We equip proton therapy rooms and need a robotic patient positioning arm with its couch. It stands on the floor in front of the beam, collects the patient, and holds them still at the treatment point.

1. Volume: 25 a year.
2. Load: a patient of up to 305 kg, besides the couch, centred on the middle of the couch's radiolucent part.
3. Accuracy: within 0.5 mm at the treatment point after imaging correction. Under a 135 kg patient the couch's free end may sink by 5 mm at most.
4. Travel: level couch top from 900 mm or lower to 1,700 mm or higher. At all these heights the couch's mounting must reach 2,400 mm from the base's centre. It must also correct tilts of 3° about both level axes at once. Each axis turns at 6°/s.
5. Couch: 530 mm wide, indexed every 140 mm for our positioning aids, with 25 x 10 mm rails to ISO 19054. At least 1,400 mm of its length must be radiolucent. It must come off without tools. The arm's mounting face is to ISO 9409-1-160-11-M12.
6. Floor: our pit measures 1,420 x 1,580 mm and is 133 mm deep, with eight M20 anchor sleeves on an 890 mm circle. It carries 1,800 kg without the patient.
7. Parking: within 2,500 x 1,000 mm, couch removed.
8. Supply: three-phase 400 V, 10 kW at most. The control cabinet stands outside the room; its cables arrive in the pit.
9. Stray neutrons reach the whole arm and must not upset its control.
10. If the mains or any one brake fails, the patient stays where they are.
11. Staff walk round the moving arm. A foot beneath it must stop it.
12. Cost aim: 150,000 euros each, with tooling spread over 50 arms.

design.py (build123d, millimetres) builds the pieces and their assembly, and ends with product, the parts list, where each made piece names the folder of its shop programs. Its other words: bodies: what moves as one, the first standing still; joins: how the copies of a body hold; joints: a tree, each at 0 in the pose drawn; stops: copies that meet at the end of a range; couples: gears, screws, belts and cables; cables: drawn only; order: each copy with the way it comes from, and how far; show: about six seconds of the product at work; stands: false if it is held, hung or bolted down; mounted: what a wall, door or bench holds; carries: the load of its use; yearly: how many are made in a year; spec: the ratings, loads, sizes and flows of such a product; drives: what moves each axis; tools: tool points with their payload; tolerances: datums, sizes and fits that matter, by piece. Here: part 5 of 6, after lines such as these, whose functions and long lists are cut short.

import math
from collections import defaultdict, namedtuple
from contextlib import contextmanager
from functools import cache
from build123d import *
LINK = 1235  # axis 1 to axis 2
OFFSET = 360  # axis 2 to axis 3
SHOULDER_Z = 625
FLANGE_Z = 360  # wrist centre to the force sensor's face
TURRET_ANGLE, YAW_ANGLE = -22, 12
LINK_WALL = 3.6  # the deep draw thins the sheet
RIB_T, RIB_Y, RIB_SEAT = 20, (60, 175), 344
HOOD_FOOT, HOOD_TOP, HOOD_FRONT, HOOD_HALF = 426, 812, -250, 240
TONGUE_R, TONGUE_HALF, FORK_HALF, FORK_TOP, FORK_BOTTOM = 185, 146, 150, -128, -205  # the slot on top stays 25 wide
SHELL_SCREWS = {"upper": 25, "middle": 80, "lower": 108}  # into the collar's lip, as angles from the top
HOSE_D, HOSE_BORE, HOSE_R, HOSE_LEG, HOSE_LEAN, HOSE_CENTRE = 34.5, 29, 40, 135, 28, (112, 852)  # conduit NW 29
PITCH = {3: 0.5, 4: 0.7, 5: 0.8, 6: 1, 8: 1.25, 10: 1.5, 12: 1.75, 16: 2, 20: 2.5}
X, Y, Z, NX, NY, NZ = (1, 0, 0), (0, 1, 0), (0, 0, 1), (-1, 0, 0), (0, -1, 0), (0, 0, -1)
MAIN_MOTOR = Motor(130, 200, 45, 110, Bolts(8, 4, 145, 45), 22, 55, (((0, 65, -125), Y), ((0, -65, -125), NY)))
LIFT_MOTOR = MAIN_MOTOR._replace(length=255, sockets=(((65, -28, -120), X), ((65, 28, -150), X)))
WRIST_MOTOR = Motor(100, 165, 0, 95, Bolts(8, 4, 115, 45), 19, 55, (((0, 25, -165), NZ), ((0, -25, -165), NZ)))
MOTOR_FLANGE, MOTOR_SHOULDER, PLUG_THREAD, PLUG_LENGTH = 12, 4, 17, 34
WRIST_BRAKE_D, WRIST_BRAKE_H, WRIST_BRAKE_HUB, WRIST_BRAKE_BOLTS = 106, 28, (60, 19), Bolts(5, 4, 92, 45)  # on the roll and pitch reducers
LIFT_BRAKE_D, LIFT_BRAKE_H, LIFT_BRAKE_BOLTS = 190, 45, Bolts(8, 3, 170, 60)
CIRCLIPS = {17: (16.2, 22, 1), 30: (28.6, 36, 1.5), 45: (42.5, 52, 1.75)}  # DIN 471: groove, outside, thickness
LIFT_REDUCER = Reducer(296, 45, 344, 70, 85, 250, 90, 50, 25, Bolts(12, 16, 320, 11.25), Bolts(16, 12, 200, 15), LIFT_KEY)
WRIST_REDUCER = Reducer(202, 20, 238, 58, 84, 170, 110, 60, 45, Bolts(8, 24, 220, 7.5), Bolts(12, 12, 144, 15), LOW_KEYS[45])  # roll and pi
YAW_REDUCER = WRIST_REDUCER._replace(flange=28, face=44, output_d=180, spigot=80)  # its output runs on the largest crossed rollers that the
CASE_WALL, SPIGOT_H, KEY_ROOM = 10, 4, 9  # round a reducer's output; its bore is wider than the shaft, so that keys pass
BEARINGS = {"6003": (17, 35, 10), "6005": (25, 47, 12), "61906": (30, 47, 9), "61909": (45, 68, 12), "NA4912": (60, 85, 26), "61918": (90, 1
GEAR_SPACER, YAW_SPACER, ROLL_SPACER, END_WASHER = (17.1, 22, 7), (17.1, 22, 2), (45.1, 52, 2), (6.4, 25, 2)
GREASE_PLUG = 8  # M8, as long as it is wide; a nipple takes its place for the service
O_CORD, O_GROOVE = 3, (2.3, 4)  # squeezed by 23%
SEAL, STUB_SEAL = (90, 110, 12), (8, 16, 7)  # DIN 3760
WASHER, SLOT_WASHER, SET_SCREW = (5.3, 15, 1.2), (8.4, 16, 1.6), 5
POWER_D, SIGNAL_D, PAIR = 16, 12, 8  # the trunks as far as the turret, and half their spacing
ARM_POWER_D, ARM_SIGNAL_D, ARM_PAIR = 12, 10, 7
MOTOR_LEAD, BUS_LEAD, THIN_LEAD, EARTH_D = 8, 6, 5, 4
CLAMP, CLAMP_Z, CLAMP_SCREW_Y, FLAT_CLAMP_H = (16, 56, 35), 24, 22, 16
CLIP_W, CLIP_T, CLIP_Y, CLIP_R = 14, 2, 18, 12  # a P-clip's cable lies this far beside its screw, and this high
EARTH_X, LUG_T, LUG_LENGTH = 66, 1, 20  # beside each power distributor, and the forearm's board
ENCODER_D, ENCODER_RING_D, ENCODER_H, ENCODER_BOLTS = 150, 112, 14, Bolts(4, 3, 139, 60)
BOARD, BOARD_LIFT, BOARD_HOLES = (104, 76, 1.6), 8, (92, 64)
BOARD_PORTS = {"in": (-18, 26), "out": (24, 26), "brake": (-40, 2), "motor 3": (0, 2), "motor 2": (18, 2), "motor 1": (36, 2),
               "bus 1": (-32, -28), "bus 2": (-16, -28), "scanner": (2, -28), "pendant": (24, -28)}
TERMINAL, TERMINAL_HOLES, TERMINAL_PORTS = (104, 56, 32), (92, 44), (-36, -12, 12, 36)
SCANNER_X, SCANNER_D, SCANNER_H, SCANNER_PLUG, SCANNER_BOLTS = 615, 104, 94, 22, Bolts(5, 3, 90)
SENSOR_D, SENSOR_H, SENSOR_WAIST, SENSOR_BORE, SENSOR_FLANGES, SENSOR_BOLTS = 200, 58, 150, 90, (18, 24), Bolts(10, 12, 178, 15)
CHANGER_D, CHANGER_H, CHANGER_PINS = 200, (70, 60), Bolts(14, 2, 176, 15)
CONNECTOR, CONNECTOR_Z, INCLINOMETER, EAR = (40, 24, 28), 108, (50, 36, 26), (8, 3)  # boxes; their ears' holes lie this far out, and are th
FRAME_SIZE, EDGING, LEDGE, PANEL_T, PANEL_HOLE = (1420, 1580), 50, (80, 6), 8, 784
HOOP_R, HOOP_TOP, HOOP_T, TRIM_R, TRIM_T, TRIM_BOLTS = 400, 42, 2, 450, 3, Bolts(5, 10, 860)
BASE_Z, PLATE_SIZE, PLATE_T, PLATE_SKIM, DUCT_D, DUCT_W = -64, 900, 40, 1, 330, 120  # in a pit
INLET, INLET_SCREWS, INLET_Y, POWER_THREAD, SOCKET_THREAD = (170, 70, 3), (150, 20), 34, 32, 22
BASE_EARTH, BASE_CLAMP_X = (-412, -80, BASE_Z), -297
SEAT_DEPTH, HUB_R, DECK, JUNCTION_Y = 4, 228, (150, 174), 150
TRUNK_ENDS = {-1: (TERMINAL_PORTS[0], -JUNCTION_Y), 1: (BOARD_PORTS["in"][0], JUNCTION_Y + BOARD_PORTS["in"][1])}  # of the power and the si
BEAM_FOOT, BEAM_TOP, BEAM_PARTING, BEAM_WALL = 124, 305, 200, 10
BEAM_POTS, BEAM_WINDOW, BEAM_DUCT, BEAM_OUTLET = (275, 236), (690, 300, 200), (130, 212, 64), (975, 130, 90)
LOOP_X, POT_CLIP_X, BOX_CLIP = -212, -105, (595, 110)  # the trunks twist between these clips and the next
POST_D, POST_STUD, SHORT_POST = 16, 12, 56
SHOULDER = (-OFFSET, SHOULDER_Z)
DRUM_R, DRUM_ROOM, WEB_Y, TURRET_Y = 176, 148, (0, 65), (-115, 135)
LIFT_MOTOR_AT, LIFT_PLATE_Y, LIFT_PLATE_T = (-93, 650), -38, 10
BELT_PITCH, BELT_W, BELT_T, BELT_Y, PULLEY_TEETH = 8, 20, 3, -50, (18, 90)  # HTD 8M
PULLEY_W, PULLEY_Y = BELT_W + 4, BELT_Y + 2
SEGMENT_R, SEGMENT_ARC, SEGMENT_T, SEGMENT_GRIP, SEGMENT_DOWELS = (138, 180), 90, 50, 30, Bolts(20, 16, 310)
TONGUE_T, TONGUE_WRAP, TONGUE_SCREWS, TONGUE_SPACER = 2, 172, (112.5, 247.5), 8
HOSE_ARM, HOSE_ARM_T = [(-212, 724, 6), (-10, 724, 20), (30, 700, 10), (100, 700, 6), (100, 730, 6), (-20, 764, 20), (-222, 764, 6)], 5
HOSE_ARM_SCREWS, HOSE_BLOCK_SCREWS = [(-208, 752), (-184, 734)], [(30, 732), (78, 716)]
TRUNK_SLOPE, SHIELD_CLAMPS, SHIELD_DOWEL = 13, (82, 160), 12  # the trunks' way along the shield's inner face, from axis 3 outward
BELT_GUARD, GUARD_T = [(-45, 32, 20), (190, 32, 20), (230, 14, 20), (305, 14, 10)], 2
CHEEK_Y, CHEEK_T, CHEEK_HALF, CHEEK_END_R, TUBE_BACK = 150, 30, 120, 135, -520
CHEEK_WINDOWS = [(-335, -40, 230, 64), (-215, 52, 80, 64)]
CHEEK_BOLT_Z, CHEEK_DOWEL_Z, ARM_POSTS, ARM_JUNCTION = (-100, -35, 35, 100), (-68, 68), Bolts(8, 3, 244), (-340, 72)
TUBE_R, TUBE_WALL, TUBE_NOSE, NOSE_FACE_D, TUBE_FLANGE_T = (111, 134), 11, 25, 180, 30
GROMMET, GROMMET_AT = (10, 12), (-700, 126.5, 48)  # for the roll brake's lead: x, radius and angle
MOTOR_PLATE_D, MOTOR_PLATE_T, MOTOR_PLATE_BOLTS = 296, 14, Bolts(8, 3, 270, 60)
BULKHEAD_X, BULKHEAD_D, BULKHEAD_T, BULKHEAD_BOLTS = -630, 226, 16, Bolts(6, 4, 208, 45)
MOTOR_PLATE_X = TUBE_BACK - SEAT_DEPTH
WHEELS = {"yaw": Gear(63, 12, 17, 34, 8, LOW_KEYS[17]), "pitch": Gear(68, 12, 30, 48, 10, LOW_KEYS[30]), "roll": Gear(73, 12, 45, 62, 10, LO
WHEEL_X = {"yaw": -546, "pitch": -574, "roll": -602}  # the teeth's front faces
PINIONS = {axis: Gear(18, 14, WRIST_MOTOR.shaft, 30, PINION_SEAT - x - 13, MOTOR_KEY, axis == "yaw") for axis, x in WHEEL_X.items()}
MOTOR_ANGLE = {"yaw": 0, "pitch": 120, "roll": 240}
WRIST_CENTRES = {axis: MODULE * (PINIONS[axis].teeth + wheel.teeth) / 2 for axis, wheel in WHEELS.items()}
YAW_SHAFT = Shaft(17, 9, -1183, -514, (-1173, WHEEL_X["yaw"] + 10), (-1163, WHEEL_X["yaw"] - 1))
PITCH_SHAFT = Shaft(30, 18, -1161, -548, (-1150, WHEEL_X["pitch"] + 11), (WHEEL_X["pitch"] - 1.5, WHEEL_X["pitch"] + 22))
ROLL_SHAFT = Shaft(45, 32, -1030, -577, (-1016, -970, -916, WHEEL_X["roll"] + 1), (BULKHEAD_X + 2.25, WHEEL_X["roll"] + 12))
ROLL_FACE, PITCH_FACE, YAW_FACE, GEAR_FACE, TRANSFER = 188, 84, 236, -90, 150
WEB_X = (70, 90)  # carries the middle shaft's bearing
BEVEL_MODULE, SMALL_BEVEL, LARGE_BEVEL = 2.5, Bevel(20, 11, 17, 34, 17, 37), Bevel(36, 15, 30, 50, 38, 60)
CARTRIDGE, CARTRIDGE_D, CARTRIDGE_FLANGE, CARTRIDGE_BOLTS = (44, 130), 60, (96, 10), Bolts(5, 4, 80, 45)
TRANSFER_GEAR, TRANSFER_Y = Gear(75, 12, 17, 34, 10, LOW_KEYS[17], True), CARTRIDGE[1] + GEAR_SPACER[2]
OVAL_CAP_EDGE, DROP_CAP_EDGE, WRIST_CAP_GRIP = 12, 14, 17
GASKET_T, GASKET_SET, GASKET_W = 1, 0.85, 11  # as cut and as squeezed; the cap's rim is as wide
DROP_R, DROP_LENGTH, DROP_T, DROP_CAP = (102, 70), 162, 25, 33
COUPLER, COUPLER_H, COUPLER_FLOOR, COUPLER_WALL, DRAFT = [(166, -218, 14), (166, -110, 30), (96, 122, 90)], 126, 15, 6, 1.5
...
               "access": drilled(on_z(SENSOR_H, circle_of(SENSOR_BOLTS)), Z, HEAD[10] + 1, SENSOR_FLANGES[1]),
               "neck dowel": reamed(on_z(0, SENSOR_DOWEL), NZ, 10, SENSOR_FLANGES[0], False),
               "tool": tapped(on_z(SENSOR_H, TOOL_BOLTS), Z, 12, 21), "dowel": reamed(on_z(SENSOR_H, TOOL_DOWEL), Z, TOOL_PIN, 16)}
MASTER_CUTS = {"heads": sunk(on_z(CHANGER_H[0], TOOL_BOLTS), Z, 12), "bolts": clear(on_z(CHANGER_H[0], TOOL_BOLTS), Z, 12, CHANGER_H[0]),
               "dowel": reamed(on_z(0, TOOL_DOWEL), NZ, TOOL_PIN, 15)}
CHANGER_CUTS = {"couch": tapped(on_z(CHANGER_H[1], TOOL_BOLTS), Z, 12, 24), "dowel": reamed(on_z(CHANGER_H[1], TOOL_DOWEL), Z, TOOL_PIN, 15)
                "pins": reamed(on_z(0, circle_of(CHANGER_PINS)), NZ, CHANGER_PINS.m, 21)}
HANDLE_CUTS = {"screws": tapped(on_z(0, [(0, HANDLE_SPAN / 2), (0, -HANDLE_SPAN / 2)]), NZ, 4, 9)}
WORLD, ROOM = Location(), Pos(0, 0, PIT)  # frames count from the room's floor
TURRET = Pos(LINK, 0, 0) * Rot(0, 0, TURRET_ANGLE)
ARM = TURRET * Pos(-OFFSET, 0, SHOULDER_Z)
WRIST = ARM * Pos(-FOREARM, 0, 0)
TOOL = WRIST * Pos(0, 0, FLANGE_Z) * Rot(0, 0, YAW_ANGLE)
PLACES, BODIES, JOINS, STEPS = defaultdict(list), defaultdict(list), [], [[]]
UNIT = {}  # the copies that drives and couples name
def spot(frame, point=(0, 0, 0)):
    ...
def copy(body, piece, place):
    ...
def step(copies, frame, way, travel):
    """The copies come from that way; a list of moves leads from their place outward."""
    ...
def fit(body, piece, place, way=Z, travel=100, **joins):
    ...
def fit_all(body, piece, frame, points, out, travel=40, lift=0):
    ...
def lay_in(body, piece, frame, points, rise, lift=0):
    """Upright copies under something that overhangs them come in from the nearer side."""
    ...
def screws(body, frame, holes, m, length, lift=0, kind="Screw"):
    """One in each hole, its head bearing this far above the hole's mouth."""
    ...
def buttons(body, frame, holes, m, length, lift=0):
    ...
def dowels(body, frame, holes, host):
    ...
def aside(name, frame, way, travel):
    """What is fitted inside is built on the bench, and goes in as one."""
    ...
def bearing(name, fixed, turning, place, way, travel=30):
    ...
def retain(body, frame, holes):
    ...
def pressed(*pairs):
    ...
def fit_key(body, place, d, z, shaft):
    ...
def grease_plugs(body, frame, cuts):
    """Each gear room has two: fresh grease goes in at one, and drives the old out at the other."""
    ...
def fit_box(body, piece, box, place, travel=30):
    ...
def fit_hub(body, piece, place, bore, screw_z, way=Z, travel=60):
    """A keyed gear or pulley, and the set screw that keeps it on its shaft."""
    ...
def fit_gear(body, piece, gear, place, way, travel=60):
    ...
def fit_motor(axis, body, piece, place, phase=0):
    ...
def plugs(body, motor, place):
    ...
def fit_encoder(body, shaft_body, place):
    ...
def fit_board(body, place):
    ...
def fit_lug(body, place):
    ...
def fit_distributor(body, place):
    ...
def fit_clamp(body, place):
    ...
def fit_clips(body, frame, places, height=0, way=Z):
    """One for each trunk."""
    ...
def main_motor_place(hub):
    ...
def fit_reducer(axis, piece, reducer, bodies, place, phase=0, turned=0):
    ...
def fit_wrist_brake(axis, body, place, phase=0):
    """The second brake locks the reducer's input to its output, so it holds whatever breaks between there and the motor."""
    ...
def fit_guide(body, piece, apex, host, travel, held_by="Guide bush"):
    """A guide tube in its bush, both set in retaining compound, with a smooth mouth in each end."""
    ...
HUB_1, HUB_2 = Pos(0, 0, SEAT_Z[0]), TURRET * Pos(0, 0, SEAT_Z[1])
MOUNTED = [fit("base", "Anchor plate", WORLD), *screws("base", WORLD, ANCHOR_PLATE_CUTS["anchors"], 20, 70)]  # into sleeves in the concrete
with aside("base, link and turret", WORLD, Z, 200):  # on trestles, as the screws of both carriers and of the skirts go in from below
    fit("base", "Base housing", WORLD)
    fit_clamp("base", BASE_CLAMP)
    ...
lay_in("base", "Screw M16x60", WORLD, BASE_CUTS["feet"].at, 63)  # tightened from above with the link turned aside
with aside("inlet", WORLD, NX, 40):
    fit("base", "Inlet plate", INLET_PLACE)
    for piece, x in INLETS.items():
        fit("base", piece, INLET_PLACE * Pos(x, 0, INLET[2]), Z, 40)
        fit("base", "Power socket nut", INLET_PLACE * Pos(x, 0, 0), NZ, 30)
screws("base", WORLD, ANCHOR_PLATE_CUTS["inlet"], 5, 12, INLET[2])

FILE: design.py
fit_lug("base", Pos(BASE_EARTH))
lay_in("base", "Short post", WORLD, ANCHOR_PLATE_CUTS["posts"].at, 36)
MOUNTED += [fit("base", ("Frame front", "Frame side")[k % 2], Rot(0, 0, 90 * k) * Pos(0, -FRAME_SIZE[1 - k % 2] / 2, 0)) for k in range(4)]
FLOOR_HALVES = (WORLD, Rot(0, 0, 180))
for half in FLOOR_HALVES:
    fit("base", "Floor panel", half, [(0, 0, PANEL_T + 2), (1600, 0, 0)])
    lay_in("base", "Button screw M5x12", half, FLOOR_PANEL_CUTS["posts"].at, 20, -4)
for k, half in enumerate(FLOOR_HALVES):
    with aside(f"base ring {k + 1}", half, X, 1700):
        flange = fit("base", "Ring flange", half)
        fit("base", "Ring hoop", half, weld=flange)  # TIG, from the inside
    buttons("base", half, FLOOR_PANEL_CUTS["trim"], 5, 12, TRIM_T)
fit("link", "Scanner", facing((SCANNER_X, 0, BEAM_FOOT), NZ, X), [(0, 0, SCANNER_PLUG + 5), (0, 600, 0)])
fit_all("link", "Washer", WORLD, on_z(BOX_FLOOR, SCANNER_SCREWS), Z)
screws("link", WORLD, clear(on_z(BOX_FLOOR, SCANNER_SCREWS), Z, 5, 0), 5, 25, WASHER[2])  # from above, through the beam's window
for body, frame, cuts, places in (("link", WORLD, BEAM_CUTS, POT_CLIPS), ("turret", TURRET, TURRET_CUTS, TURRET_CLIPS)):
    fit_all(body, "Hood post", frame, cuts["clip posts"].at, Z)
    fit_clips(body, frame, places, HOOD_POST)
fit_clips("link", WORLD, BOX_CLIPS, way=[(0, 0, 20), (0, -80, 0), (0, 0, 220)])  # through the beam's window
fit_all("link", "Link post", WORLD, BEAM_CUTS["posts"].at, Z)
PENDANT = facing(socket_hole().at[0], socket_hole().out)
for hand, piece in ((1, "Link shell right"), (-1, "Link shell left")):
    with aside(piece.lower(), WORLD, (0, hand, 0), 450):
        shell = fit("link", piece, WORLD)
        for y in RIB_Y:
            fit("link", "Shell rib", side(hand * y + RIB_T / 2).location, NY, 350, glue=shell)
        if hand < 0:
            fit("link", "Socket", PENDANT, Z, 30)
            fit("link", "Socket nut", PENDANT * Pos(0, 0, -LINK_WALL - 0.33), NZ, 25)
    buttons("link", WORLD, link_shell_cuts(hand)["post"], 5, 50)
    buttons("link", WORLD, link_shell_cuts(hand)["brackets"], 5, 12)

# ---------------------------------------------------------------- turret and axis 3
LIFT_AXIS = TURRET * facing((-OFFSET, 0, SHOULDER_Z), Y, X)
LIFT_MOTOR_PLACE = TURRET * facing(on_y(LIFT_PLATE_Y, [LIFT_MOTOR_AT])[0], NY, X)


def near_side(y, at=SHOULDER):
    return TURRET * facing(on_y(y, [at])[0], NY, X)


outer, inner = bearing("6005", "turret", "shoulder input", LIFT_AXIS, NZ)
shaft = fit("shoulder input", "Lift shaft", LIFT_AXIS, Z, 200)
pressed((outer, turret), (inner, shaft))
fit("turret", "Lift seal", LIFT_AXIS * facing((0, 0, LIFT_FLOOR), NZ), NZ, 60, press=turret)
for z in LIFT_SHAFT_KEYS:
    fit_key("shoulder input", LIFT_AXIS, LIFT_REDUCER.bore, z, shaft)
with aside("shoulder reducer", LIFT_AXIS, Z, 140):
    fit_reducer("shoulder", "Lift", LIFT_REDUCER, ("turret", "forearm"), LIFT_AXIS * Pos(0, 0, WEB_Y[1]))
SEGMENT = LIFT_AXIS * Pos(0, 0, WEB_Y[1] + LIFT_REDUCER.flange) * SEGMENT_TURN
screws("turret", SEGMENT, clear(on_z(0, circle_of(LIFT_REDUCER.case_bolts)[len(SEGMENT_BOLTS):]), Z, 12, 0), 12, 90)
dowels("turret", LIFT_AXIS * Pos(0, 0, WEB_Y[1]), LIFT_CASE_PINS, UNIT["shoulder", "case"])
segment = fit("turret", "Stop segment", SEGMENT)
screws("turret", SEGMENT, SEGMENT_CUTS["bolts"], 12, 120, SEGMENT_GRIP - SEGMENT_T)
buffers = [fit("turret", "Buffer", SEGMENT * facing(seat.at[0], seat.out) * Pos(0, 0, -seat.depth), Z, 15, glue=segment) for seat in BUFFER_SEATS.values()]
step([copy("turret", "Lift brake case", near_side(0)), copy("shoulder input", "Lift brake rotor", near_side(0))], TURRET, NY, 130)
screws("turret", TURRET, TURRET_CUTS["brake"], 8, 45, LIFT_BRAKE_H - 9)
wheel = fit_hub("shoulder input", "Large pulley", near_side(PULLEY_Y), LIFT_REDUCER.bore, PULLEY_W / 2, Z, 80)
with aside("shoulder motor", TURRET, NY, 340):
    fit("turret", "Lift motor plate", TURRET)
    fit_motor("shoulder", "turret", "Lift motor", LIFT_MOTOR_PLACE)
    screws("turret", TURRET, LIFT_PLATE_CUTS["motor"], 8, 20, MOTOR_FLANGE)
    pinion = fit_hub("shoulder rotor", "Small pulley", near_side(PULLEY_Y, LIFT_MOTOR_AT), LIFT_MOTOR.shaft, PULLEY_W / 2)
    belt = near_side(BELT_Y) * Rot(0, 0, math.degrees(math.asin((LIFT_MOTOR_AT[1] - SHOULDER_Z) / BELT_CENTRES)))
    fit("turret", "Belt", belt, [(30, 0, 0), (0, 0, 50)])  # slack, over the pulley's flange; the large pulley has none, so that the belt can be changed
fit_all("turret", "Slot washer", TURRET, TURRET_CUTS["plate"].at, NY, 10, LIFT_PLATE_T)
screws("turret", TURRET, TURRET_CUTS["plate"], 8, 25, LIFT_PLATE_T + SLOT_WASHER[2])
plugs("turret", LIFT_MOTOR, LIFT_MOTOR_PLACE)
UNIT["shoulder", "gears"] = [pinion, wheel]
dowels("turret", TURRET, TURRET_CUTS["dowels"], turret)
with aside("bearing shield", TURRET, NY, 100):
    shield = fit("turret", "Bearing shield", TURRET)
    for x in SHIELD_CLAMPS:
        fit("turret", "Flat clamp", TURRET * TRUNK_WAY * Pos(x, 0, 0), Z, 20)
    fit("turret", "Belt guard", TURRET * TRUNK_WAY * Pos(0, 0, FLAT_CLAMP_H), Z, 20)
    buttons("turret", TURRET, SHIELD_CUTS["clamps"], 5, 25, FLAT_CLAMP_H + GUARD_T)
screws("turret", TURRET, SHIELD_CUTS["bolts"], 10, 25, -11)
support = bearing("61918", "turret", "forearm", LIFT_AXIS * Pos(0, 0, SHIELD_Y), NZ)
lift_encoder = fit_encoder("turret", "forearm", near_side(SHIELD_Y))
with aside("hose", TURRET, Z, 100):
    block = fit("turret", "Hose block", TURRET)
    fit("turret", "Hose", TURRET * hose_place(), Z, 80, glue=block)
    fit("turret", "Hose arm", TURRET, Y)
    fit_all("turret", "Tapping screw", TURRET, on_y(WEB_Y[1] + HOSE_ARM_T, HOSE_BLOCK_SCREWS), Y)
screws("turret", TURRET, TURRET_CUTS["hose arm"], 6, 16, HOSE_ARM_T)
for holes in (TURRET_CUTS["posts"], SHIELD_CUTS["posts"]):
    fit_all("turret", "Hood post", TURRET, holes.at, holes.out)
for at, out in tongue_screws(TONGUE_SCREW_Y[1], TONGUE_R - TONGUE_T - TONGUE_SPACER):
    fit_all("turret", "Tongue spacer", TURRET, at, out)
fit("turret", "Tongue cover", TURRET, NX, 320)
for y, length in zip(TONGUE_SCREW_Y, (12, 20)):
    for at, out in tongue_screws(y, TONGUE_R):
        buttons("turret", TURRET, clear(at, out, 5, 0), 5, length)

# ---------------------------------------------------------------- the forearm's cheeks
ARM_BOARD, ARM_DISTRIBUTOR = (ARM * facing(on_y(s * CHEEK_Y, [ARM_JUNCTION])[0], (0, -s, 0), X) for s in (1, -1))
with aside("drive cheek", ARM, Y, 60):
    drive_cheek = fit("forearm", "Drive cheek", ARM)
    dowels("forearm", ARM, cheek_cuts(1)["dowels"], drive_cheek)
    fit_board("forearm", ARM_BOARD)
    fit_lug("forearm", ARM_BOARD * Pos(EARTH_X, 0, 0))
screws("forearm", ARM, clear(on_y(CHEEK_Y + CHEEK_T, circle_of(LIFT_REDUCER.output_bolts)), Y, 16, 0), 16, 55)
with aside("support cheek", ARM, NY, 60):
    support_cheek = fit("forearm", "Support cheek", ARM)
    dowels("forearm", ARM, cheek_cuts(-1)["dowels"], support_cheek)
    fit_distributor("forearm", ARM_DISTRIBUTOR)
TRUNNION = ARM * facing((0, -CHEEK_Y - CHEEK_T, 0), Y, X)
trunnion = fit("forearm", "Trunnion", TRUNNION, NZ)
pressed((support[0], shield), (support[1], trunnion))
JOINS.append([lift_encoder, trunnion, "glue"])
screws("forearm", TRUNNION, TRUNNION_CUTS["screws"], 8, 25)
fit_clamp("forearm", ARM * ARM_CLAMP)

# ---------------------------------------------------------------- the forearm's tube with the three wrist drives
SHAFTS = ARM * facing((0, 0, 0), X, Z)  # its z is the forearm's x
APEX = WRIST * facing((0, 0, 0), X, Z)
MOTOR_SEAT = {axis: SHAFTS * Rot(0, 0, a) * Pos(WRIST_CENTRES[axis], 0, MOTOR_PLATE_X + MOTOR_PLATE_T) * Rot(180, 0, 0) for axis, a in MOTOR_ANGLE.items()}


def fit_clip(body, shaft, end, way=Z):
    fit(body, f"Circlip {shaft.d}", SHAFTS * Pos(0, 0, shaft.clips[end]), way, 60)


def fit_shaft(body, piece, shaft):
    """With the keys and the circlip that need not pass a bearing."""
    with aside(piece.lower(), ARM, X, 700):
        name = fit(body, piece, SHAFTS)
        for part, seat in shaft_cuts(shaft).items():
            fit(body, part, SHAFTS * facing(seat.at[0], seat.out) * Pos(0, 0, -seat.depth), Z, 20, press=name)
        if shaft is YAW_SHAFT:  # carries the long guide's free end
            fit(body, "Guide bearing", SHAFTS * Pos(0, 0, shaft.front), NZ, 20, press=name)
        fit_clip(body, shaft, shaft is YAW_SHAFT)
        for z in shaft.keys[:-1] if shaft is ROLL_SHAFT else shaft.keys[-1:]:
            fit_key(body, SHAFTS, shaft.d, z, name)
    return name


def fit_mitre(body, gear, place, way=NZ):
    return fit_hub(body, "Large mitre gear" if gear is LARGE_BEVEL else "Small mitre gear", place, gear.bore, gear.back - 5, way, 30)


with aside("forearm tube", ARM, NX, 330):
    tube = fit("forearm", "Forearm tube", ARM)
    fit("forearm", "Grommet", ARM * facing(TUBE_CUTS["lead"].at[0], TUBE_CUTS["lead"].out), Z, 20, press=tube)
    fit("forearm", "Collar", ARM, NX, 200)
    screws("forearm", ARM, TUBE_CUTS["collar"], 5, 12, 5)
    with aside("roll housing", ARM, NX, 80):
        roll_housing = fit("roll housing", "Roll housing", WRIST)
        web_bearing = bearing("61906", "roll housing", "pitch shaft", APEX * Pos(0, 0, WEB_X[1] - BEARINGS["61906"][2]), Z, 130)
        retain("roll housing", WRIST, ROLL_HOUSING_CUTS["retainers"])
        with aside("roll reducer", ARM, X, 40):
            fit_reducer("roll", "Wrist", WRIST_REDUCER, ("roll housing", "forearm"), APEX * Pos(0, 0, ROLL_FACE))
        screws("roll housing", WRIST, ROLL_HOUSING_CUTS["roll"], 8, WRIST_REDUCER.flange + 12, WRIST_REDUCER.flange)
        fit_wrist_brake("roll", "forearm", APEX * Pos(0, 0, ROLL_FACE + BRAKE_Z))
        grease_plugs("roll housing", WRIST, ROLL_HOUSING_PORTS)
    screws("forearm", ARM, clear(on_x(TUBE_FRONT + TUBE_NOSE, circle_of(WRIST_REDUCER.output_bolts)), X, 12, 0), 12, 45)
    roll_shaft = fit_shaft("roll input", "Roll shaft", ROLL_SHAFT)
    bulkhead = fit("forearm", "Bulkhead", SHAFTS * Pos(0, 0, BULKHEAD_X), Z, 120)
    screws("forearm", ARM, TUBE_CUTS["bulkhead"], 6, 25, BULKHEAD_T)
    outer, inner = bearing("61909", "forearm", "roll input", SHAFTS * Pos(0, 0, BULKHEAD_X + BULKHEAD_T - BEARINGS["61909"][2]), Z, 110)
    retain("forearm", SHAFTS * Pos(0, 0, BULKHEAD_X), BULKHEAD_CUTS["retainers"])
    fit("roll input", "Roll spacer", SHAFTS * Pos(0, 0, BULKHEAD_X + BULKHEAD_T))
    fit_key("roll input", SHAFTS, ROLL_SHAFT.d, ROLL_SHAFT.keys[-1], roll_shaft)
    wheels = {"roll": fit("roll input", "Roll wheel", SHAFTS * Pos(0, 0, WHEEL_X["roll"] + WHEELS["roll"].width) * Rot(180, 0, 0), NZ, 90)}
    fit_clip("roll input", ROLL_SHAFT, 1)
    pitch_shaft = fit_shaft("pitch shaft", "Pitch shaft", PITCH_SHAFT)
    pressed((outer, bulkhead), (inner, roll_shaft), (web_bearing[0], roll_housing), (web_bearing[1], pitch_shaft))
    fit("pitch shaft", "Thrust sleeve", APEX * Pos(0, 0, LARGE_BEVEL.back), [(0, 0, -46), (0, -150, 0)])
    fit_key("pitch shaft", SHAFTS, PITCH_SHAFT.d, PITCH_SHAFT.keys[0], pitch_shaft)
    pitch_driver = fit_mitre("pitch shaft", LARGE_BEVEL, APEX, [(0, 0, -45), (0, -150, 0)])
    wheels["pitch"] = fit("pitch shaft", "Pitch wheel", SHAFTS * Pos(0, 0, WHEEL_X["pitch"]))
    fit_clip("pitch shaft", PITCH_SHAFT, 1)
    yaw_shaft = fit_shaft("yaw shaft", "Yaw shaft", YAW_SHAFT)
    fit_clip("yaw shaft", YAW_SHAFT, 0, [(0, 0, -30), (0, -130, 0)])
    fit_key("yaw shaft", SHAFTS, YAW_SHAFT.d, YAW_SHAFT.keys[0], yaw_shaft)
    yaw_driver = fit_mitre("yaw shaft", SMALL_BEVEL, APEX, [(0, 0, -30), (0, -130, 0)])
    wheels["yaw"] = fit("yaw shaft", "Yaw wheel", SHAFTS * Pos(0, 0, WHEEL_X["yaw"]))
    fit("yaw shaft", "Yaw spacer", SHAFTS * Pos(0, 0, MOTOR_PLATE_X - YAW_SPACER[2]))
    with aside("wrist motors", ARM, X, 90):
        plate = fit("forearm", "Motor plate", SHAFTS * Pos(0, 0, MOTOR_PLATE_X))
        outer, inner = bearing("6003", "forearm", "yaw shaft", SHAFTS * Pos(0, 0, MOTOR_PLATE_X), NZ)
        pressed((outer, plate), (inner, yaw_shaft))
        retain("forearm", SHAFTS * Pos(0, 0, MOTOR_PLATE_X), MOTOR_PLATE_CUTS["retainers"])
        grease_plugs("forearm", SHAFTS * Pos(0, 0, MOTOR_PLATE_X), MOTOR_PLATE_CUTS)
        for (axis, seat), piece in zip(MOTOR_SEAT.items(), ("Wrist pinion", "Pitch pinion", "Roll pinion")):
            gear, rotor = PINIONS[axis], f"{axis} rotor"
            phase, front = (180 - MOTOR_ANGLE[axis] * WHEELS[axis].teeth % 360) / gear.teeth, MOTOR_SHOULDER + gear.hub + gear.width
            with aside(f"{axis} motor", ARM, X, 110):
                fit_motor(axis, "forearm", "Wrist motor", seat, phase)
                UNIT[axis, "gears"] = [fit_gear(rotor, piece, gear, seat * Rot(0, 0, phase) * Pos(0, 0, front) * Rot(180, 0, 0), NZ), wheels[axis]]
                if not gear.set_screw:
                    fit(rotor, "End washer", seat * Pos(0, 0, front))
                    screws(rotor, seat, clear(on_z(front + END_WASHER[2]), Z, 6, 0), 6, 5 * ((front - WRIST_MOTOR.reach + 17) // 5))
            screws("forearm", seat, clear(on_z(-MOTOR_FLANGE, circle_of(WRIST_MOTOR.bolts)), NZ, 8, 0), 8, 25)
            plugs("forearm", WRIST_MOTOR, seat)
    screws("forearm", ARM, TUBE_CUTS["plate"], 8, 25, MOTOR_PLATE_T)
    fit_guide("forearm", "Long guide", APEX, plate, 950)
screws("forearm", ARM, clear(on_x(TUBE_BACK - TUBE_FLANGE_T, TUBE_BOLTS), NX, 16, 0), 16, 60)

# ---------------------------------------------------------------- wrist
PITCH_AXIS, YAW_AXIS = WRIST * facing((0, 0, 0), Y, Z), WRIST * Pos(0, 0, TRANSFER)
CROSS_AXIS = [WRIST * facing((0, 0, z), NY, Z) for z in (0, TRANSFER)]


def geared_reducer(axis, bodies, apex, face, piece, stub, gear, phase=0, turned=0):
    """A wrist reducer with the stub shaft and the mitre gear on its input."""
    body, place = f"{axis} input", apex * Rot(0, 0, phase)
    size, reducer, cover = ("Yaw", YAW_REDUCER, "Shroud") if axis == "yaw" else ("Wrist", WRIST_REDUCER, "Long shroud")
    with aside(f"{axis} reducer", apex, Z, 90):
        hollow = fit_reducer(axis, size, reducer, bodies, apex * Pos(0, 0, face), phase, turned)
        with aside(piece.lower(), apex, NZ, 140):
            shaft = fit(body, piece, place, press=hollow)
            if stub is PITCH_STUB:
                for part, z in (("Stub bush", STUB_SEAL[2]), ("Stub seal", 0)):
                    fit(body, part, place * Pos(0, 0, gear.front + z), NZ, 20, press=shaft)
            for d, z in stub[1]:
                fit_key(body, place, d, z, shaft)
            mitre = fit_mitre(body, gear, place)
    screws(bodies[0], apex, clear(on_z(face + reducer.flange, circle_of(reducer.case_bolts)), Z, 8, 0), 8, reducer.flange + 12)
    fit(bodies[0], cover, apex * Pos(0, 0, face), Z, 120)
    for holes in SHROUD_CUTS.values():
        fit_all(bodies[0], "Set screw", apex * Pos(0, 0, face), holes.at, holes.out, 15)
    return mitre


def cross_drive(name, body, apex, phase):
    """A cross shaft in its bearing cartridge, with its mitre gear."""
    place = apex * Rot(0, 0, phase)
    with aside(name, apex, Z, 90):
        cartridge = fit(body, "Cartridge", apex)
        shaft = fit(name, "Cross shaft", place, Z, 130)
        fixed, floating = (bearing("6003", body, name, apex * Pos(0, 0, z), way, 50) for z, way in zip(CARTRIDGE_BEARINGS, (NZ, Z)))
        pressed((fixed[0], cartridge), (fixed[1], shaft), (floating[1], shaft))
        for z, way in ((SMALL_BEVEL.back, NZ), (CARTRIDGE[1], Z)):
            fit(name, "Gear spacer", apex * Pos(0, 0, z), way, 40)
        for d, z in CROSS_SHAFT[1]:
            fit_key(name, place, d, z, shaft)
        mitre = fit_mitre(name, SMALL_BEVEL, place)
    screws(body, apex, CARTRIDGE_CUTS["screws"], 5, 12, -6)
    return cartridge, mitre


CROSS_PHASE, PITCH_PHASE = 180 / SMALL_BEVEL.teeth, 180 / LARGE_BEVEL.teeth
pitch_follower = geared_reducer("pitch", ("roll housing", "head"), PITCH_AXIS, PITCH_FACE, "Pitch stub", PITCH_STUB, LARGE_BEVEL, PITCH_PHASE)
lower_cartridge, lower_mitre = cross_drive("lower cross shaft", "roll housing", CROSS_AXIS[0], CROSS_PHASE)
with aside("head", WRIST, [(0, 6, 0), (0, 0, 28), (0, 23, 0), (0, 0, 260)], 0):  # its cheek passes over the pitch stub
    head = fit("head", "Wrist head", WRIST)
    fit("head", "Grommet", WRIST * facing(HEAD_LEAD["lead"].at[0], Y), Z, 140, press=head)
    grease_plugs("head", WRIST, HEAD_PORTS)
    yaw_follower = geared_reducer("yaw", ("head", "flange"), YAW_AXIS, YAW_FACE - TRANSFER, "Yaw stub", YAW_STUB, SMALL_BEVEL, turned=YAW_ANGLE)
    _, upper_mitre = cross_drive("upper cross shaft", "head", CROSS_AXIS[1], -CROSS_PHASE)
    for name in ("gear dowels", "drive dowels"):
        dowels("head", WRIST, HEAD_CUTS[name], head)
    fit("head", "Pitch cheek", WRIST, Y)
    screws("head", WRIST, HEAD_CUTS["drive cheek"], 16, 45, DROP_T)
screws("head", PITCH_AXIS * Pos(0, 0, PITCH_FACE), output_cuts(WRIST_REDUCER)["output"], 12, 45, DROP_T)
pitch_brake = fit_wrist_brake("pitch", "head", PITCH_AXIS * Pos(0, 0, PITCH_FACE + BRAKE_Z), PITCH_PHASE)
fit_guide("head", "Pitch guide", PITCH_AXIS, pitch_brake, 210, "Drain bush")
fit_guide("flange", "Short guide", YAW_AXIS, UNIT["yaw", "reducer"][1], 140)
fit_box("head", "Wrist connector", CONNECTOR, WRIST * CONNECTOR_PLACE)
with aside("gear cheek", WRIST, NY, 90):
    gear_cheek = fit("head", "Gear cheek", WRIST)
    pressed(*zip(bearing("NA4912", "head", "roll housing", CROSS_AXIS[0] * Pos(0, 0, SUPPORT_DEPTH - GEAR_FACE), NZ, 40), (gear_cheek, lower_cartridge)))
    fit("head", "Cartridge O ring", CROSS_AXIS[1] * Pos(0, 0, -GLAND_FLOOR - O_GROOVE[1] / 2), NZ, 20, press=gear_cheek)
screws("head", WRIST, GEAR_CHEEK_CUTS["bolts"], 10, 45, -11)
transfer = [fit_gear(f"{name} cross shaft", "Transfer gear", TRANSFER_GEAR, apex * Pos(0, 0, TRANSFER_Y) * Rot(0, 0, s * CROSS_PHASE), Z)
            for name, apex, s in zip(("lower", "upper"), CROSS_AXIS, (1, -1))]
fit("head", "Cap gasket", CROSS_AXIS[0] * Pos(0, 0, -OVAL_Y), Z, 40)
for piece, cuts, gasket in (("Gear cap", GEAR_CHEEK_CUTS, GASKET_SET), ("Cable cap", PITCH_CHEEK_CUTS, 0)):
    fit("head", piece, WRIST, cuts["cap"].out)
    screws("head", WRIST, cuts["cap"], 4, 25, WRIST_CAP_GRIP + gasket)

grease_plugs("head", WRIST, GEAR_CAP_PORTS)

# ---------------------------------------------------------------- sensor and coupler
NECK, SENSOR = TOOL * Pos(0, 0, -FLANGE_Z), TOOL * Pos(0, 0, -SENSOR_H)
neck = fit("flange", "Neck", NECK)
screws("flange", NECK, NECK_CUTS["reducer"], 12, 30, -13)
dowels("flange", NECK, NECK_CUTS["dowel"], neck)
sensor = fit("flange", "Force sensor", SENSOR)
fit_all("flange", "Screw M10x35", SENSOR, SENSOR_CUTS["neck"].at, Z, 90)
fit("flange", "Long dowel", TOOL * Pos(*TOOL_DOWEL[0], -SENSOR_CUTS["dowel"].depth), Z, 25, press=sensor)
with aside("coupler", TOOL, Z, 60):
    fit("flange", "Coupler housing", TOOL)
    for x in (HANDLE_X, -HANDLE_X):
        fit("flange", "Handle", TOOL * LID_PLACE * Pos(x, 0, 0))
        screws("flange", TOOL * LID_PLACE * Pos(x, 0, 0), HANDLE_CUTS["screws"], 4, 12, COUPLER_WALL)
    fit_box("flange", "Amplifier", AMPLIFIER, TOOL * AMPLIFIER_PLACE, 130)
    fit_box("flange", "Inclinometer", INCLINOMETER, TOOL * INCLINOMETER_PLACE, 130)
    fit_lug("flange", TOOL * Pos(*COUPLER_EARTH, COUPLER_FLOOR))
    fit("flange", "Lamp", TOOL * LAMP_PLACE, Z, 20)
    fit("flange", "Coupler lid", TOOL * LID_PLACE)
    buttons("flange", TOOL, COUPLER_CUTS["lid"], 4, 8, LID[2])
fit("flange", "Changer master", TOOL * Pos(0, 0, COUPLER_FLOOR), Z, 130)
screws("flange", TOOL * Pos(0, 0, COUPLER_FLOOR), MASTER_CUTS["bolts"], 12, 90, -13)
fit("flange", "Release knob", TOOL * facing(on_x(CHANGER_D / 2, [RELEASE_AT])[0], X), Z, 60)

# ---------------------------------------------------------------- covers
for place in (ARM, ARM * Rot(180, 0, 0)):
    fit("forearm", "Fork guard", place, [(0, 0, 2), (0, 400, 0)])
    lay_in("forearm", "Button screw M5x12", place, FORK_GUARD_CUTS["screws"].at, 14)
for holes in (cheek_cuts(hand)[name] for hand in (1, -1) for name in ("posts", "belly")):
    fit_all("forearm", "Short post", ARM, holes.at, holes.out)
for hand, hood, shell in ((1, "Hood right", "Arm shell right"), (-1, "Hood left", "Arm shell left")):
    out = (0, hand, 0)
    fit("turret", hood, TURRET, out, 340)
    buttons("turret", TURRET, hood_cuts(hand)["posts"], 5, 12)
    fit_all("turret", "Tapping screw", TURRET, *hood_cuts(hand)["top"][:2])
    name = fit("forearm", shell, ARM, out, 260)
    buttons("forearm", ARM, arm_shell_cuts(hand)["posts"], 5, 12)
    for corner in SHELL_SCREWS:
        fit_all("forearm", "Tapping screw", ARM, *arm_shell_cuts(hand)[corner][:2])
    fit("forearm", "Shoulder cap", ARM * facing((0, hand * HOOD_HALF, 0), out), Z, 30, snap=name)
fit("forearm", "Belly", ARM * belly_plane().location, Z, 55)
for name, holes in belly_screws().items():
    fit_all("forearm", "Tapping screw" if name == "collar" else "Button screw M5x12", ARM, holes.at, holes.out, 20, 0 if name == "collar" else 0.22)

# ---------------------------------------------------------------- couch
with aside("couch", TOOL, Z, 100):
    place = TOOL * Pos(0, 0, COUPLER_FLOOR + CHANGER_H[0])
    dowels("flange", place, CHANGER_CUTS["dowel"], fit("flange", "Changer tool plate", place))
    fit("flange", "Couch adapter", TOOL)
    screws("flange", TOOL, ADAPTER_CUTS["changer"], 12, 40, -13)
    with aside("couch box", TOOL, Z, 100):
        fit("flange", "Couch base", TOOL)
        lattice = [fit("flange", "Lattice beam", TOOL * Pos(x, 0, 0), Z, 130) for x in (LATTICE_X, -LATTICE_X)]
        with aside("couch deck", TOOL, Z, 100):
            dowels("flange", TOOL, DECK_CUTS["dowels"], fit("flange", "Couch deck", TOOL))
        for holes, seat in (("beams", KEEL_Z), ("deck", DECK_HEAD_Z)):
            screws("flange", TOOL, TRAY_CUTS[holes], 10, TOP_Z - seat + DECK_THREAD)
    screws("flange", TOOL, TRAY_CUTS["adapter"], 12, 55, ADAPTER[2])
    couch_top = fit("flange", "Couch top", TOOL)
    JOINS.extend([couch_top, beam, "glue"] for beam in lattice)  # epoxy, so that no metal stands in the radiolucent part
    for place in RAIL_PLACES:
        fit_all("flange", "Rail spacer", TOOL * place, on_z(0, RAIL_HOLES), Z)
        fit("flange", "Side rail", TOOL * place * Pos(0, 0, RAIL_GAP))
        screws("flange", TOOL * place * Pos(0, 0, RAIL_GAP), RAIL_CUTS["screws"], 8, 35, kind="Countersunk screw")


# ================================================================ harness
def cable(d, *runs, colour="grey"):
    """Each run is a body, a frame and corners in that frame; the corners are rounded to 3.3 diameters."""
    corners = [(body, Vector(spot(frame, p))) for body, frame, *points in runs for p in points]
    ways = [(b - a).normalized() for (_, a), (_, b) in zip(corners, corners[1:])]
    through = [(*corners[0], ways[0])]
    for (body, corner), into, onward in zip(corners[1:], ways, ways[1:]):
        back = 3.3 * d * math.tan(math.radians(into.get_angle(onward) / 2))
        through += [(body, p, way) for p, way in ((corner - into * back, into), (corner + onward * back, onward))[back < 1:] if (p - through[-1][1]).length > 2]
    through.append((*corners[-1], ways[-1]))
    return {"d": d, "finish": f"{colour} rubber", "through": [[body, tuple(p), tuple(way)] for body, p, way in through]}


JUNCTIONS = {"link": [HUB_1 * Pos(0, s * JUNCTION_Y, DECK[1]) for s in (-1, 1)], "turret": [HUB_2 * Pos(0, s * JUNCTION_Y, DECK[1]) for s in (-1, 1)],
             "forearm": [ARM_DISTRIBUTOR, ARM_BOARD]}


def from_port(body, port, height):
    """Up from a numbered port of a link's power distributor, or from a named one of its board."""
    if port in BOARD_PORTS:
        return body, JUNCTIONS[body][1], (*BOARD_PORTS[port], BOARD_LIFT + BOARD[2]), (*BOARD_PORTS[port], height)
    return body, JUNCTIONS[body][0], (TERMINAL_PORTS[port], 0, TERMINAL[2]), (TERMINAL_PORTS[port], 0, height)


def to_port(*port):
    body, frame, end, corner = from_port(*port)
    return body, frame, corner, end


def to_plug(body, place, socket, reach=31):
    return body, place * facing(*socket), (0, 0, PLUG_LENGTH + reach), (0, 0, PLUG_LENGTH)


def earth_tail(start, body, lug, height):
    return cable(EARTH_D, start, (body, lug, (12, 0, height), (12, 0, LUG_LENGTH)), colour="green")


CABLES = [earth_tail((body, place, (TERMINAL[0] / 2 - 3, 0, TERMINAL[2] - 6), (TERMINAL[0] / 2 - 3, 0, 44)), body, place * Pos(EARTH_X, 0, 0), 44)
          for body, (place, _) in JUNCTIONS.items()]
SOCKET_BACK = 20 - INLET[2] - PLATE_SIZE / 2
AMPLIFIER_FACE = AMPLIFIER_Y + AMPLIFIER[1] / 2
CABLES += [
    earth_tail(("base", WORLD, *on_y(-INLET_Y, [(SOCKET_BACK, INLET_Z + 12), (BASE_EARTH[0] + 12, INLET_Z + 12), (BASE_EARTH[0] + 12, BASE_Z + 36)])), "base", Pos(BASE_EARTH), 36),
    earth_tail(("forearm", ARM_BOARD * Pos(*BOARD_PORTS["out"]), (10, 0, BOARD_LIFT + BOARD[2]), (10, 0, 35)), "forearm", ARM_BOARD * Pos(EARTH_X, 0, 0), 35),
    earth_tail(("flange", TOOL, (70, AMPLIFIER_FACE, 50), (70, COUPLER_EARTH[1], 50)), "flange", TOOL * Pos(*COUPLER_EARTH, COUPLER_FLOOR), 50 - COUPLER_FLOOR)]
# The trunks are torsion cable for 180 degrees a metre. From clamp to clip, 1.0 m lies free at axes 1 and 2, and 0.3 m at axis 3.
for s, d, arm_d, inlet, outlet, colour in ((-1, POWER_D, ARM_POWER_D, 0, 3, "orange"), (1, SIGNAL_D, ARM_SIGNAL_D, "in", "out", "grey")):
    y, arm_y, duct, window, height = s * PAIR, s * ARM_PAIR, (s * BEAM_DUCT[0], BEAM_DUCT[1]), CHEEK_WINDOWS[1], HOOD_POST + CLIP_R
    CABLES += [
        cable(d, ("base", WORLD, *on_z(INLET_Z, [(SOCKET_BACK, s * INLET_Y), (SOCKET_BACK + 18, s * INLET_Y), (BASE_CLAMP_X - 30, y), (0, y)])),
              ("link", HUB_1, *on_z(DECK[1] + height, [(0, y), (LOOP_X, y), (LOOP_X, TRUNK_ENDS[s][1])])), to_port("link", inlet, height), colour=colour),
        cable(d, from_port("link", outlet, 70 if s > 0 else 102),
              ("link", WORLD, (240, *duct), (360, *duct), *on_z(BOX_FLOOR + CLIP_R, [(BOX_CLIP[0] + dx, s * BOX_CLIP[1]) for dx in (-70, 70)]),
               (850, y, 205), *on_z(POT_FLOOR - CLAMP_Z, [(1040, y), (LINK, y)])),
              ("turret", HUB_2, (0, y, DECK[1] + height)), to_port("turret", inlet, height), colour=colour),
        cable(arm_d, from_port("turret", outlet, 160 if s > 0 else 70),
              ("turret", TURRET * hose_place(), (HOSE_R, arm_y, -280), (HOSE_R, arm_y, HOSE_R), (-HOSE_R, arm_y, HOSE_R), (-HOSE_R, arm_y, -202 - arm_y)),
              ("turret", TURRET * TRUNK_WAY, *on_z(FLAT_CLAMP_H / 2, [(356, arm_y), (0, arm_y)])),
              ("forearm", ARM, *on_y(-CHEEK_Y - CHEEK_T - CLAMP_Z, [(0, -arm_y), (window[0], window[1] - arm_y)]), (window[0], -70 if s < 0 else 88, window[1] - arm_y)),
              to_port("forearm", 3, 80) if s < 0 else to_port("forearm", "in", 62), colour=colour)]
for body, hub in (("link", HUB_1), ("turret", HUB_2)):
    CABLES += [cable(MOTOR_LEAD, from_port(body, 2, 125), to_plug(body, main_motor_place(hub), MAIN_MOTOR.sockets[0]), colour="orange"),
               cable(BUS_LEAD, from_port(body, "motor 1", 125), to_plug(body, main_motor_place(hub), MAIN_MOTOR.sockets[1])),
               cable(THIN_LEAD, from_port(body, "bus 1", 50), (body, hub, (-54, 38, DECK[1] + 50), (-54, 38, DECK[1] + ENCODER_H)))]
CABLES += [
    cable(THIN_LEAD, from_port("link", "scanner", 46), ("link", WORLD, (60, 100, 210), (240, 114, 212), (360, 114, 212), (SCANNER_X, 0, 175), (SCANNER_X, 0, BEAM_FOOT + SCANNER_PLUG))),
    cable(BUS_LEAD, from_port("link", "pendant", 150), ("link", WORLD, (24, -200, 314), (120, -315, 225), (1000, -300, 235), (*polar(298, 258, AXIS_2), 295)),
          ("link", PENDANT, (0, 0, -46), (0, 0, -20))),
    cable(MOTOR_LEAD, from_port("turret", 1, 160), ("turret", TURRET, (50, 10, 590)), to_plug("turret", LIFT_MOTOR_PLACE, LIFT_MOTOR.sockets[0]), colour="orange"),
    cable(BUS_LEAD, from_port("turret", "motor 2", 130), ("turret", TURRET, (50, 130, 610)), to_plug("turret", LIFT_MOTOR_PLACE, LIFT_MOTOR.sockets[1])),
    cable(THIN_LEAD, from_port("turret", "bus 2", 50), ("turret", TURRET, (-60, 100, 540), (-60, SHIELD_Y - 7, 540), (-60, SHIELD_Y - 7, SHOULDER_Z),
                                                        (ENCODER_D / 2 - OFFSET, SHIELD_Y - 7, SHOULDER_Z))),
    cable(THIN_LEAD, from_port("turret", "brake", 80), ("turret", TURRET, (-66, 100, 450), (-62, -25, 490), *on_y(-25, [polar(r, -35, SHOULDER) for r in (240, LIFT_BRAKE_D / 2)])))]
for axis, port, bus, power_way, bus_way in (("yaw", 2, "motor 3", [(-275, -85, 105)], [(-320, 100, 56), (-280, 90, 56)]),
                                            ("pitch", 1, "motor 2", [(-290, -90, 30), (-250, -90, 30)], [(-290, 106, 36), (-250, 60, 10), (-250, -10, -50)]),
                                            ("roll", 0, "motor 1", [(-310, -62, 36), (-268, -10, -24)], [(-250, 112, 34)])):
    seat, reach = MOTOR_SEAT[axis], 31 if axis == "yaw" else 61
    power, feedback = sorted(WRIST_MOTOR.sockets, key=lambda socket: (ARM.inverse() * seat * Pos(socket[0])).position.Y)
    CABLES += [cable(MOTOR_LEAD, from_port("forearm", port, 66), ("forearm", ARM, *power_way), to_plug("forearm", seat, power, reach), colour="orange"),
               cable(BUS_LEAD, from_port("forearm", bus, 40), ("forearm", ARM, *bus_way), to_plug("forearm", seat, feedback, reach))]
# The wrist's lead has a PTFE jacket and an earth core. It is drawn through the guide tubes in two lengths, whose crimped contacts then go into their plugs,
# and it ends in a coil that takes up the yaw.
LEAD_Y, BRAKE_LEAD_R, COIL_R, COIL_Z, COIL_TURNS = DROP_Y + DROP_T + DROP_CAP - 7, 40, 33, (6 - SENSOR_H, -14), 5
COIL = [(*polar(COIL_R * math.sqrt(2), 135 + 90 * k), COIL_Z[0] + (COIL_Z[1] - COIL_Z[0]) * k / (4 * COIL_TURNS - 1)) for k in range(4 * COIL_TURNS)]
BRAKE_WAY, BRAKE_BACK = Rot(GROMMET_AT[2], 0, 0), TUBE_FRONT + SPIGOT_H + WRIST_BRAKE_H
CABLES += [
    cable(THIN_LEAD, from_port("forearm", "out", 80), ("forearm", ARM, (-236, 50, 80), (-230, 0, 0)), ("roll housing", WRIST, (0, 0, 0)),
          ("head", WRIST, *on_y(LEAD_Y, [(0, 0), (0, CONNECTOR_Z - CONNECTOR[1] / 2)]))),
    cable(THIN_LEAD, ("head", WRIST, *on_y(LEAD_Y, [(0, CONNECTOR_Z + CONNECTOR[1] / 2), (0, TRANSFER)]), (0, 0, TRANSFER)),
          ("flange", TOOL, (0, 0, COIL_Z[0]), (0, COIL_R, COIL_Z[0]), *COIL, *on_x(0, [(COIL_R, COIL_Z[1]), (COIL_R, 52), (AMPLIFIER_FACE, 52)]))),
    cable(THIN_LEAD, ("head", WRIST, *on_x(12, [(LEAD_Y, CONNECTOR_Z - CONNECTOR[1] / 2), (LEAD_Y, BRAKE_LEAD_R), (GUIDE_SEATS["Pitch guide"], BRAKE_LEAD_R)]))),
    cable(THIN_LEAD, from_port("forearm", "brake", 40), ("forearm", ARM, (-490, 130, 148), (-570, 130, 148)),
          ("forearm", ARM * BRAKE_WAY, (GROMMET_AT[0] + 60, 160, 0), (GROMMET_AT[0], 152, 0), (GROMMET_AT[0], 80, 0)),
          ("forearm", ARM, (BRAKE_BACK + 40, BRAKE_LEAD_R, 0), (BRAKE_BACK, BRAKE_LEAD_R, 0))),
    cable(THIN_LEAD, ("flange", TOOL, *on_x(-10, [(AMPLIFIER_FACE, 44), (-18, 44), (-18, -9), (1 - SENSOR_BORE / 2, -9)]))),  # sensor
    cable(THIN_LEAD, ("flange", TOOL, (-50, AMPLIFIER_FACE, 50), (-50, -87, 50))),  # changer
    cable(THIN_LEAD, ("flange", TOOL, *on_z(32, [(x, INCLINOMETER_AT[1]) for x in (-AMPLIFIER[0] / 2, INCLINOMETER_AT[0] + INCLINOMETER[1] / 2)]))),
    cable(THIN_LEAD, ("flange", TOOL, (AMPLIFIER[0] / 2, AMPLIFIER_Y, 68), (100, AMPLIFIER_Y, 68)), ("flange", TOOL * LAMP_PLACE, (0, 0, -28), (0, 0, -14)))]

# ================================================================ materials, catalogue parts and motion
WHITE, SLATE, FLOOR_GREEN, PRIMER = "#f1f4f4 paint", "#2c4a5a paint", "#5f857b paint", "grey paint"
# The iron is EN-GJS-500-7, the cast aluminium A356-T6.
IRON, STEEL, GEAR_STEEL, SHAFT_STEEL, STAINLESS, ALUMINIUM = "ductile iron", "structural steel S355", "case-hardening steel 16MnCr5", "steel C45", "stainless steel 304", "aluminium 6061-T6"
MADE = [
    ("ABS", WHITE, "Link shell right", "Link shell left", "Hood right", "Hood left", "Arm shell right", "Arm shell left"),
    ("ABS", SLATE, "Skirt right", "Skirt left", "Belly"),
    ("ABS", "white plastic", "Shell rib"),
    ("rubber NBR", "black rubber", "Cap gasket"),
    ("PA12", WHITE, "Shoulder cap", "Cable cap"),
    ("PA12", SLATE, "Collar"),
    ("PA12", "black plastic", "Hose block"),
    (IRON, PRIMER, "Base housing", "Link beam", "Turret", "Forearm tube"),
    (IRON, WHITE, "Roll housing", "Wrist head"),
    ("aluminium A356", SLATE, "Coupler housing", "Couch base"),
    (STEEL, PRIMER, "Anchor plate", "Bearing shield", "Drive cheek", "Support cheek"),
    (STEEL, WHITE, "Pitch cheek"),
    ("mild steel S235", "zinc steel", "Stop block", "Cover bracket", "Skirt hanger", "Lift motor plate", "Hose arm", "Inlet plate", "Belt guard"),
    (STEEL, "zinc steel", "Flex plate", "Carrier ring", "Stop segment"),
    (GEAR_STEEL, "steel", "Centre wheel", "Main pinion", "Wrist pinion", "Pitch pinion", "Roll pinion", "Roll wheel", "Pitch wheel", "Yaw wheel", "Transfer gear"),
    (SHAFT_STEEL, "steel", "Lift shaft", "Trunnion", "Roll shaft", "Yaw shaft", "Cross shaft", "Pitch stub", "Yaw stub", "Cartridge"),
    ("bearing steel 100Cr6", "steel", "Pitch shaft"),
    ("brass C260", "brass", "Long guide", "Short guide"),
    (SHAFT_STEEL, "nickel", "Neck"),
    (STAINLESS, "stainless steel", "Pitch guide", "Ring flange", "Ring hoop", "Side rail"),
    (ALUMINIUM, "aluminium", "Short post", "Guide bush", "Drain bush", "Cable sleeve", "Bulkhead", "Motor plate", "Couch adapter"),
    ("aluminium 7075-T6", "aluminium", "Hood post", "Link post"),
    (ALUMINIUM, WHITE, "Gear cheek", "Gear cap", "Shroud", "Long shroud"),
    (ALUMINIUM, FLOOR_GREEN, "Floor panel"),
    (ALUMINIUM, SLATE, "Couch deck"),
    ("aluminium 5052-H32", WHITE, "Tongue cover"),
    ("aluminium 5052-H32", SLATE, "Coupler lid", "Fork guard"),
    ("aluminium 6063-T6", "aluminium", "Frame front", "Frame side"),
    ("FR4", "green plastic", "Junction board")]
PIECES = {name: {"folder": name.lower().replace(" ", "_"), "material": material, "finish": finish} for material, finish, *names in MADE for name in names}


def thread(male, d, pitch, z0, z1):
    return {"male": male, "d": d, "pitch": pitch, "from": (0, 0, z0), "to": (0, 0, z1)}


for name in ("Short post", "Hood post", "Link post"):
    PIECES[name]["threads"] = [thread(True, 8, PITCH[8], -2.5, -POST_STUD)]
for name, cuts in (("Anchor plate", ANCHOR_PLATE_CUTS), ("Link beam", BEAM_CUTS), ("Turret", TURRET_CUTS), ("Bearing shield", SHIELD_CUTS),
                   ("Drive cheek", cheek_cuts(1)), ("Support cheek", cheek_cuts(-1)), ("Coupler housing", COUPLER_CUTS)):
    PIECES[name]["threads"] = thread_list({key: cuts[key] for key in ("posts", "clip posts", "belly", "lamp") if key in cuts})


def buy(what, finish, material, *parts):
    """One catalogue article; each of its parts is (name, grams, threads...)."""
    for part, grams, *threads in parts:
        PIECES[part] = {"bought": what, "finish": finish, "material": material, "grams": grams, "threads": threads}

# Cap screws are of class 12.9; every screw and set screw in metal is set in medium thread-locker, and the grease plugs in thread sealant.
# The keys in the lift, roll and pitch reducers are bedded in sealant, so that no grease creeps out along the keyways, or to the brakes.
STANDARD = {"Set screw": f"ISO4026 M5x{SET_SCREW}", "Grease plug": f"ISO4026 M8x{GREASE_PLUG}", "Tapping screw": "TAPPING 4.2x16", "Clinch nut": "CLINCH M5",
            "Dowel 10": "ISO2338 10x30", "Dowel 12": "ISO2338 12x30", "Long dowel": "ISO2338 12x45", "Slot washer": "ISO7089 M8",
            **{name: f"ORING {bore}x{O_CORD}" for name, bore in O_RINGS.items()},
            **{name: name.replace(kind, norm) for name in PLACES
               for kind, norm in (("Screw", "ISO4762"), ("Button screw", "ISO7380"), ("Countersunk screw", "ISO10642")) if name.startswith(kind)}}
PIECES.update({name: {"bought": norm} for name, norm in STANDARD.items()})
for size, grams in (("6003", 39), ("6005", 80), ("61906", 50), ("61909", 140), ("61918", 590)):
    buy(f"sealed ball bearing {size}-2RS C3", "steel", "steel", (f"Bearing {size} outer ring", 0.7 * grams), (f"Bearing {size} inner ring", 0.3 * grams))
buy("sealed needle roller bearing NA4912 UU C3, 60 x 85 x 26, 80 kN static", "steel", "steel", ("Bearing NA4912 outer ring", 290), ("Bearing NA4912 inner ring", 160))
buy("drawn-cup needle bearing HK3012", "steel", "steel", ("Needle bearing HK3012", 23))
buy("wrapped PTFE-lined bush 17 x 19 x 12", "steel", "bronze", ("Shaft bush", 5))
buy("plain bearing 8 x 9 x 8", "white plastic", "PTFE", ("Guide bearing", 0.2))
buy("plain bearing 8 x 16 x 8", "white plastic", "PTFE", ("Stub bush", 2.6))
buy("flanged cable bush 5.1 x 7 x 6", "white plastic", "PTFE", ("Mouth bush", 0.2))
buy("cable grommet 5 x 10 x 12", "black rubber", "rubber NBR", ("Grommet", 1))
for size, grams in (("8x7x28", 12), ("5x3x18", 2), ("8x5x18", 5), ("14x6x20", 11)):
    buy(f"parallel key DIN 6885 {size}", "steel", "steel", (f"Key {size}", grams))
for d, grams in zip(CIRCLIPS, (1, 4, 8)):
    buy(f"circlip DIN 471 {d} x {CIRCLIPS[d][2]}", "blackened steel", "spring steel", (f"Circlip {d}", grams))
    PIECES[f"Circlip {d}"]["flexible"] = True
buy("hardened dowel pin ISO 8734, 20 x 40", "steel", "steel", ("Dowel 20", 97))
buy("four-point slewing bearing 650 x 480 x 64, sealed", "steel", "steel", ("Slewing outer ring", 27000), ("Slewing inner ring", 28000, *thread_list(RING_INNER_CUTS)))
buy("hollow cycloidal reducer 161:1, 3100 Nm, with main bearing", "blackened steel", "steel", ("Main reducer carrier", 46000, *thread_list(MAIN_CARRIER_CUTS)),
    ("Main reducer case", 28000), ("Main reducer input", 6000, *thread_list(MAIN_INPUT_CUTS)))
buy("cycloidal reducer 231:1, 6400 Nm at 15 rpm, 16000 Nm peak, 32000 Nm momentary maximum, with main bearing for 250 kN static and pin holes", "blackened steel", "steel",
    ("Lift reducer case", 30000), ("Lift reducer output", 43000, *thread_list(output_cuts(LIFT_REDUCER))), ("Lift reducer input", 1400))
buy("hollow two-stage cycloidal reducer 441:1, 2600 Nm at 15 rpm, 6500 Nm peak, 13000 Nm momentary maximum, with main bearing for 7000 Nm, 14000 Nm static", WHITE, "steel",
    ("Wrist reducer case", 11700), ("Wrist reducer output", 15500, *thread_list(output_cuts(WRIST_REDUCER))), ("Wrist reducer input", 800))
buy("hollow two-stage cycloidal reducer 441:1, 2000 Nm at 15 rpm, 5000 Nm peak, with crossed-roller bearing 180, 135 kN and 12000 Nm static", WHITE, "steel",
    ("Yaw reducer case", 5800), ("Yaw reducer output", 11000, *thread_list(output_cuts(YAW_REDUCER))), ("Yaw reducer input", 500))
for size, motor, rating, grams in (("Main", MAIN_MOTOR, "1.5 kW 9.6 Nm", 9500), ("Lift", LIFT_MOTOR, "2.3 kW 15 Nm", 13500), ("Wrist", WRIST_MOTOR, "1 kW 4.8 Nm", 5500)):
    buy(f"servo motor 400 V {rating} with brake, absolute encoder and thermal protector", "black paint", "steel",
        (f"{size} motor stator", 0.75 * grams, *socket_threads(motor)), (f"{size} motor rotor", 0.25 * grams, *thread_list(rotor_cuts(motor))))
buy("spring-applied safety brake 24 V 50 W 100 Nm", "zinc steel", "steel", ("Lift brake case", 7400), ("Lift brake rotor", 600))
buy("hollow spring-applied safety brake 24 V 20 W 20 Nm", "black paint", "steel", ("Wrist brake case", 1100), ("Wrist brake rotor", 250))
buy("absolute ring encoder 24 V 1 W, bore 90", "aluminium", "aluminium", ("Encoder head", 300), ("Encoder ring", 250))
